We supply vacuum lines to coating plants and research labs. Our fitters need a DN 160 vacuum bellows to go between pump and chamber, to take up misalignment and thermal growth and keep pump vibration off the chamber.

1. Volume: 400 a year. Works cost: under €250 each.
2. Both ends must mate with ISO-K 160 flanges to ISO 1609: 180 mm outside, 12 mm thick, 153 mm bore for the centring ring, and a claw seat in the back from 165 to 175 mm across, 2 mm deep. Any rotation.
3. The same unit must also fit bolted ports with eight tapped M10 holes on a 200 mm circle. Screws have heads 16 mm across and go in from behind. Claw, washer and head take up to 19 mm behind the flange.
4. Length 170 mm face to face, within 2 mm; existing pipe runs fix this.
5. In service: 8 mm of stroke each way, 100,000 times, taking no more than 500 N to move, apart from the pull of the vacuum. For lining up at fitting: 12 degrees each way, 1,000 times. Never both together.
6. Pressure from 1e-7 mbar to 0.4 bar above the air. Helium leak rate under 1e-8 mbar l/s. Bakeout at 120 °C.
7. Nowhere narrower than 140 mm inside, to keep pumping speed.
8. At most 3 kg without clamps, as one fitter holds it overhead.
9. The neighbours are anchored and bear up to 3 kN along the line. Pipe supports limit travel and prevent twist.
10. The maker is a general vacuum fabricator: sheet work, machining, tube and bellows forming, brazing, TIG and laser welding, polishing, cleaning and leak testing. It buys castings, forgings, mouldings, bar and strip from the trade.

The designer's answer:

**What the line asks of a thin wall**

The wall must be soft enough to move 8 mm under 500 N, yet stand 1 bar from outside at full vacuum. The length, clamp room and screw circle are fixed, so they set the space for the flexible part. I design for 11 mm of stroke, 14 degrees of bend, 1e-8 mbar, 0.5 bar above the air and 150 °C, which leaves a margin on each.

**1. A metal bellows, formed from one tube**

- A rubber bellows is cheap and soft, but it gives off gas and lets gas through. That is a poor start for 1e-7 mbar.
- An edge-welded metal bellows is very flexible. Eleven folds would take 22 discs and over 20 ring welds, each a possible leak and each paid for.
- A formed bellows needs one lengthwise seam and two ring welds. The cost aim and the leak rate both favour it.

**2. No tie rods and no liner**

At full vacuum the air presses the ends together. The mean diameter is (180 + 154.6) / 2 = 167.3 mm, so the force is 22,000 mm² × 0.1 N/mm² = 2.2 kN. The anchored neighbours bear 3 kN, so rods would only add mass and stiffness.

A liner fixed at one end and 105 mm long would need 105 × tan 6° = 11 mm of room each side at 12 degrees of bend. That cuts the bore to about 130 mm, below the 140 mm asked.

**3. Clamp flanges that also take a bolted collar**

A fixed bolted flange, 225 mm across and 12 mm thick, weighs about 2 kg. Two weigh about 4 kg, which breaks the 3 kg limit, and they fix the rotation.

I keep the 180 mm clamp flange at both ends. Bolted ports are reached with M10 claws, or with a loose collar held by a wire circlip. A half-round groove in the rim, 5 mm wide and 2.5 mm deep, takes the circlip. At its nearest it leaves 3.1 mm of metal to the claw groove.

**4. Fold sizes from the screws and the clamps**

- Crests: a 16 mm head on the 200 mm circle reaches in to 184 mm across. Crests of 183 mm would leave 0.5 mm at the side, which is enough only with the unit straight. At the second port it is already bent when the screws go in. A 35 mm screw held over its washer has the top of its head 12 + 19 + 35 = 66 mm from the sealing face, so 33.5 mm along the folds. At 12 degrees the crests on the inside of the curve follow a radius of 105 / 0.209 − 90 = 411 mm, and lean out there by 33.5² / (2 × 411) = 1.4 mm. Crests of 180 mm leave 2 mm straight and 0.6 mm at full bend.
- Roots: 154.6 mm inside, just over the 153 mm flange bore. The tube grows by 180 / 154.6 = 1.16 in forming, which annealed strip bears.
- Clamp room: the middle of the end fold's wall lies 32.5 mm from the sealing face. Less half the ply and the 12 mm flange, 20.35 mm is free for claw, washer and head.
- Count: 170 − 2 × 32.5 = 105 mm remains. At 10 mm pitch that holds eleven folds with ten roots between them.
- Contact: crests are 5.3 mm wide, so the gaps are 4.7 mm. At 14 degrees each closes by 90 × tan(14° / 10.5) = 2.1 mm, and at 11 mm of stroke by 1 mm.

**5. One ply of 0.3 mm**

Take the fold's wall as a strip held at both ends, 12.4 mm high. Under 1 bar the bending stress is 0.1 × 12.4² / (2 × 0.3²) = 85 MPa. At 0.2 mm it would be about 190 MPa before any movement.

Stiffness rises with the cube of the thickness. I estimate 45 N/mm at 0.3 mm, so 8 mm takes about 360 N. At 0.5 mm it would take 4.6 times that, about 1,700 N. So 0.3 mm suits both limits.

At 8 mm of stroke each of the 22 walls gives 0.36 mm, a bending strain of 3 × 0.3 × 0.36 / 12.4² = 0.21%. With 183 mm crests it would be 0.17%, so the room for the screws costs some life. Plain 316L fails near 100,000 cycles at about 0.2% each way, and pressure adds to the strain. So the life must be worked out by a bellows code before release, and the ply or folds changed if it falls short. The stroke test must then show that the folds bear it 100,000 times.

The material is stainless steel 316L: ductile for forming, low in carbon for welding, and fit for the bakeout without a coating.

**6. A joint between 0.3 mm and a solid flange**

The neck is 162 mm outside with a 4.5 mm wall. Welded straight to the ply, it would be 15 times as thick and would draw the heat away. So the neck steps down twice:

- A land 156 mm across, with a 1.5 mm wall. It slows the heat, and its face stops the cuff.
- A lip 1.5 mm long and 0.775 mm thick, 2.6 times the ply. It is 154.55 mm outside, with 0.05 mm of play on the diameter in the cuff and a 0.2 mm lead-in.

The weld runs round the lip's tip from the bore. The lap behind it opens to the air, so no trapped pocket bleeds into the vacuum. The tip lies 2.75 mm from the middle of the end fold's wall, where I expect the cuff to bend least.

**7. Flange and neck in one piece**

A ring with a tube welded on would add a vacuum joint at each end. I turn both as one piece in stainless steel 304, which welds well to 316L. Hollow bar suits the cost aim: from solid bar, the bore alone would waste 18,390 mm² × 29.75 mm, or 4.3 kg, for a piece of 0.82 kg.

**Making the pieces**

- **Flange, 800 a year:** turned in two chuckings, with sealing face and bore finished in the same one so that they stay square. The claw groove is turned too, with a face-grooving tool. The inside corners at the roots of the neck and the land have 1 mm radii.
- **Bellows, 400 a year:** strip is rolled, seam welded and hydroformed in split dies. The drawing gives the envelope that the folds fill, 120 mm long. That is twelve pitches, with half a fold to spare at each end. Parting off 3.25 mm per end leaves the end roots as cuffs, 113.5 mm over all.
- **Bought:** hollow bar and 0.3 mm strip. Centring rings, O-rings, claws and collars belong to the line.

**Putting it together**

1. Degrease the pieces and check the lips.
2. Size both cuffs to 154.6 mm on an expanding plug.
3. Push one cuff over its lip to the stop, put a chill band round it, and laser weld from the bore under argon.
4. Add the second flange, set the faces parallel at 170 mm, and weld it likewise.
5. Brace the flanges apart, pump down and leak test with helium.
6. Wash, rinse, dry, cap and bag.

**Check against the brief**

1. 400 a year: about eight a week, with 16 flanges and 16 ring welds; not shown until the maker's hours are worked out. €250: not costed, which must be done before release. Hollow bar, the formed bellows and only two ring welds serve it.
2. ISO-K 160 ends, any rotation: met; 180, 12 and 153 mm, with the claw groove 165 to 175 mm across and 2 mm deep.
3. Clamp room of 19 mm: met; 20.35 mm at rest and about 19.4 mm on the closed side at 12 degrees. Screws from behind: met for round socket heads on screws up to 35 mm long, by 2 mm with the unit straight. At 12 degrees 0.6 mm is left, less the tolerances of crests, tapped holes and centring; until these are added up, it isn't shown.
4. Length: 170 mm nominal; the 2 mm tolerance is to be checked on each welded unit.
5. Stroke of 8 mm and bend of 12 degrees: met for clearance between folds. Force of about 360 N and 1,000 bends: to be tested. 100,000 strokes: not shown; the life must be worked out by a bellows code, then tested. Pump vibration: not shown; the natural frequencies of the bellows must be compared with the pump's speeds.
6. Vacuum, 0.4 bar overpressure, leak rate and 120 °C bakeout: to be tested.
7. Inside width of 140 mm: met; 153 mm at the flanges, the narrowest place.
8. Mass of 3 kg: met; 2.3 kg declared. The sizes give (2 × 104 + 52) cm³ × 7.9 g/cm³ = 2.1 kg.
9. Anchor load of 3 kN: 2.2 kN of vacuum plus about 0.36 kN of spring force; to be confirmed with the spring rate.

**Trade-offs**

- No washer, socket or ring spanner passes the crests. The washer is slipped in from the side and laid on the claw first. The screws must be socket-head, turned with a hexagon key: a hexagon head 16 mm across flats is about 17.8 mm over its corners and would catch the crests at full bend. This stays open: the buyer must say whether socket heads will do, and if not, the crests must be made smaller.
- The cuffs are short, 4.25 mm to the middle of the end wall, because one root of the dies gives no more. They need their own sizing fixture.
- There are no stops, so poor pipe supports can overstretch the folds. Full bend may leave a slight set.
- A dented bellows is replaced, not repaired.

design.py (build123d, millimetres) builds the pieces and their assembly, and ends with product, the parts list, where each made piece names the folder of its shop programs. Its other words: bodies: what moves as one, the first standing still; joins: how the copies of a body hold; joints: a tree, each at 0 in the pose drawn; holds_by: the pair that keeps a setting, or hand, or load; flexible: thin and springy; springs: their two ends; order: each copy with the way it comes from, and how far; show: about six seconds of the product at work; stands: false if it is held, hung or bolted down; mounted: what a wall, door or bench holds; flexes: a piece that bends as the hinge; part_of: the larger machine; yearly: how many are made in a year; spec: the ratings, loads, sizes and flows of such a product; turn: leaves its place by turning.

FILE: design.py
"""ISO-K DN 160 vacuum bellows: a formed bellows with its two cuffs welded to the necks of two clamp flanges."""

from build123d import *


LENGTH = 170  # face to face

# Flange: ISO 1609, ISO-K 160
FLANGE_D = 180
FLANGE_T = 12
BORE = 153  # through; takes the lip of the ISO 160 centring ring
EDGE = 0.3  # edge break on rim, bore, neck and grooves
CLAW_ID, CLAW_OD, CLAW_DEPTH = 165, 175, 2  # groove for ISO-K M10 claws
CLIP_R, CLIP_Z = 2.5, 5  # groove for the wire circlip of an ISO-F 160 collar
NECK_D, NECK_Z = 162, 24
NECK_FILLET = 1
LAND_D = 156  # the neck's thin end keeps the weld's heat in the lip, and its face stops the cuff
LIP_L = 1.5  # centres and rounds the cuff; its tip is welded where the cuff bends least
LIP_LEAD = 0.2  # lead-in for the cuff
LIP_PLAY = 0.05  # on the diameter, in the sized cuff

# Bellows: eleven U folds of one ply, and a straight cuff of the roots' diameter at each end
CREST_D = 180  # M10 heads of 16 pass it on the ISO 160 bolt circle of 200, even at 12 degrees of bend
ROOT_D = 154.6
FOLDS = 11
PITCH = 10  # the first fold stands 20 behind the flange, clear of claw, washer and bolt head
PLY = 0.3
CUFF_L = 4.25  # from the middle of the end fold's wall; all that one root of the dies gives
STROKE = 11  # each way
BEND = 14  # degrees each way, to line up at fitting and not together with the stroke

BELLOWS_L = (FOLDS - 0.5) * PITCH + 2 * CUFF_L  # over the cuffs
FORMED_L = (FOLDS + 1) * PITCH  # with a spare half fold at each end
TRIM = (FORMED_L - BELLOWS_L) / 2
LIP_D = ROOT_D - LIP_PLAY
SHOULDER_Z = (LENGTH - BELLOWS_L) / 2
END_L = SHOULDER_Z + LIP_L  # sealing face to the tip of the weld lip
AXIS_Z = CREST_D / 2


def circles_at(part, *heights):
    return part.edges().filter_by(Plane.XY).filter_by(lambda edge: any(abs(edge.center().Z - z) < 0.01 for z in heights))


def make_flange():
    """Sealing face on z = 0, neck upward."""
    with BuildPart() as flange:
        for diameter, height in ((FLANGE_D, FLANGE_T), (NECK_D, NECK_Z), (LAND_D, SHOULDER_Z), (LIP_D, END_L)):
            with BuildSketch():
                Circle(diameter / 2)
            extrude(amount=height)
        Hole(BORE / 2)
        neck_root, back_rim = circles_at(flange, FLANGE_T).sort_by(SortBy.RADIUS)
        land_root, neck_rim = circles_at(flange, NECK_Z).sort_by(SortBy.RADIUS)
        fillet([neck_root, land_root], NECK_FILLET)
        chamfer([*circles_at(flange, 0), back_rim, neck_rim], EDGE)
        chamfer(circles_at(flange, END_L).sort_by(SortBy.RADIUS)[-1], LIP_LEAD)
        with BuildSketch(Plane.XZ):
            with Locations((CLAW_ID / 2, FLANGE_T)):
                Rectangle((CLAW_OD - CLAW_ID) / 2, CLAW_DEPTH, align=(Align.MIN, Align.MAX))
            with Locations((FLANGE_D / 2, CLIP_Z)):
                Circle(CLIP_R)
        revolve(axis=Axis.Z, mode=Mode.SUBTRACT)
        chamfer(circles_at(flange, FLANGE_T).sort_by(SortBy.RADIUS)[1:3], EDGE)
        fillet(circles_at(flange, CLIP_Z - CLIP_R, CLIP_Z + CLIP_R), EDGE)
    return flange.part


def make_bellows():
    """Along z from 0; the cuffs end at the floors of the two recesses."""
    # Drawn as the tube that the folds fill in the dies; all that lies beyond the cuffs' ends is parted off
    with BuildPart() as bellows:
        with BuildSketch():
            Circle(CREST_D / 2)
        extrude(amount=FORMED_L)
        with Locations(-Plane.XY, Plane.XY.offset(FORMED_L)):
            CounterBoreHole(ROOT_D / 2, LAND_D / 2 + NECK_FILLET, TRIM)
    return bellows.part


def on_axis(y):
    return (0, y, AXIS_Z)


TO_REAR, TO_FRONT = (-90, 0, 0), (90, 0, 0)

if __name__ == "__main__":
    flange, bellows = make_flange(), make_bellows()
    assembly = Compound(children=[
        Location(on_axis(LENGTH / 2), TO_FRONT) * flange,  # Flange-1
        Location(on_axis(FORMED_L / 2), TO_FRONT) * bellows,  # Bellows-1
        Location(on_axis(-LENGTH / 2), TO_REAR) * flange,  # Flange-2
    ])

product = {
    "name": "ISO-K DN 160 vacuum bellows",
    "yearly": 400,
    "part_of": "vacuum line",
    # Loose on a bench it rolls. In use both flanges are clamped to the line; the one on the chamber is named
    "stands": False,
    "mounted": ["Flange-1"],
    "pieces": {
        "Flange": {"folder": "flange", "material": "stainless steel 304", "finish": "stainless"},
        "Bellows": {"folder": "bellows", "material": "stainless steel 316L", "finish": "stainless", "flexible": True},
    },
    # The bellows spans both bodies and is counted with the fixed one
    "bodies": {"fixed end": ["Flange-1", "Bellows-1"], "free end": ["Flange-2"]},
    # In the welding fixture each cuff is sized on an expanding plug and pushed over its lip to the stop
    # The lip's tip is laser welded to it all round from the bore, under argon, so the lap opens to the air
    "joins": [["Bellows-1", "Flange-1", "weld"], ["Bellows-1", "Flange-2", "weld"]],
    # The line moves the free end; its supports end the travel and bear the 2.2 kN of full vacuum. There are no stops
    # The bellows bends along its length, in any plane, and takes a small offset; one plane through its middle is given
    "joints": [{"name": "flex", "type": "turn-slide", "on": "fixed end", "moves": "free end", "at": on_axis(0),
                "axis": [0, -1, 0], "about": [0, 0, 1], "range": {"slide": [-STROKE, STROKE], "turn": [-BEND, BEND]},
                "flexes": "Bellows-1", "holds_by": "load"}],
    # About 45 N/mm both ways from its free length; the slight set that the folds take at full bend is left out
    "springs": [{"copy": "Bellows-1", "from": ["fixed end", on_axis(BELLOWS_L / 2)], "to": ["free end", on_axis(-BELLOWS_L / 2)]}],
    "order": [
        {"put": ["Flange-1"]},
        {"put": ["Bellows-1"], "from": [0, -1, 0], "travel": 20},
        {"put": ["Flange-2"], "from": [0, -1, 0], "travel": 20},
    ],
    "show": [
        {"move": {"flex.slide": -STROKE}, "seconds": 0.8},
        {"move": {"flex.slide": STROKE}, "seconds": 1.4},
        {"move": {"flex.slide": 0}, "seconds": 0.8},
        {"move": {"flex.turn": BEND}, "seconds": 0.8},
        {"move": {"flex.turn": -BEND}, "seconds": 1.4},
        {"move": {"flex.turn": 0}, "seconds": 0.8},
    ],
    "spec": {
        "size": [CREST_D, LENGTH, CREST_D],
        "grams": 2300,
        "mates": [["Flange-1", "ISO-K160 flange", on_axis(LENGTH / 2), [0, 1, 0]],
                  ["Flange-2", "ISO-K160 flange", on_axis(-LENGTH / 2), [0, -1, 0]]],
        "vacuum": ["Flange-1", "Bellows-1", "Flange-2"],
        "mbar": 1e-8,
        "bar": 0.5,  # over the air
        "bake_c": 150,  # with FKM seals
        "loads": [{"in": "Bellows-1", "bar": 1}],  # at full vacuum this 1 bar acts from outside
        "flows": [{"of": "air", "bar": 0.5, "in": on_axis(FLANGE_T - LENGTH / 2), "out": on_axis(LENGTH / 2 - FLANGE_T), "bore": 150}],
    },
}
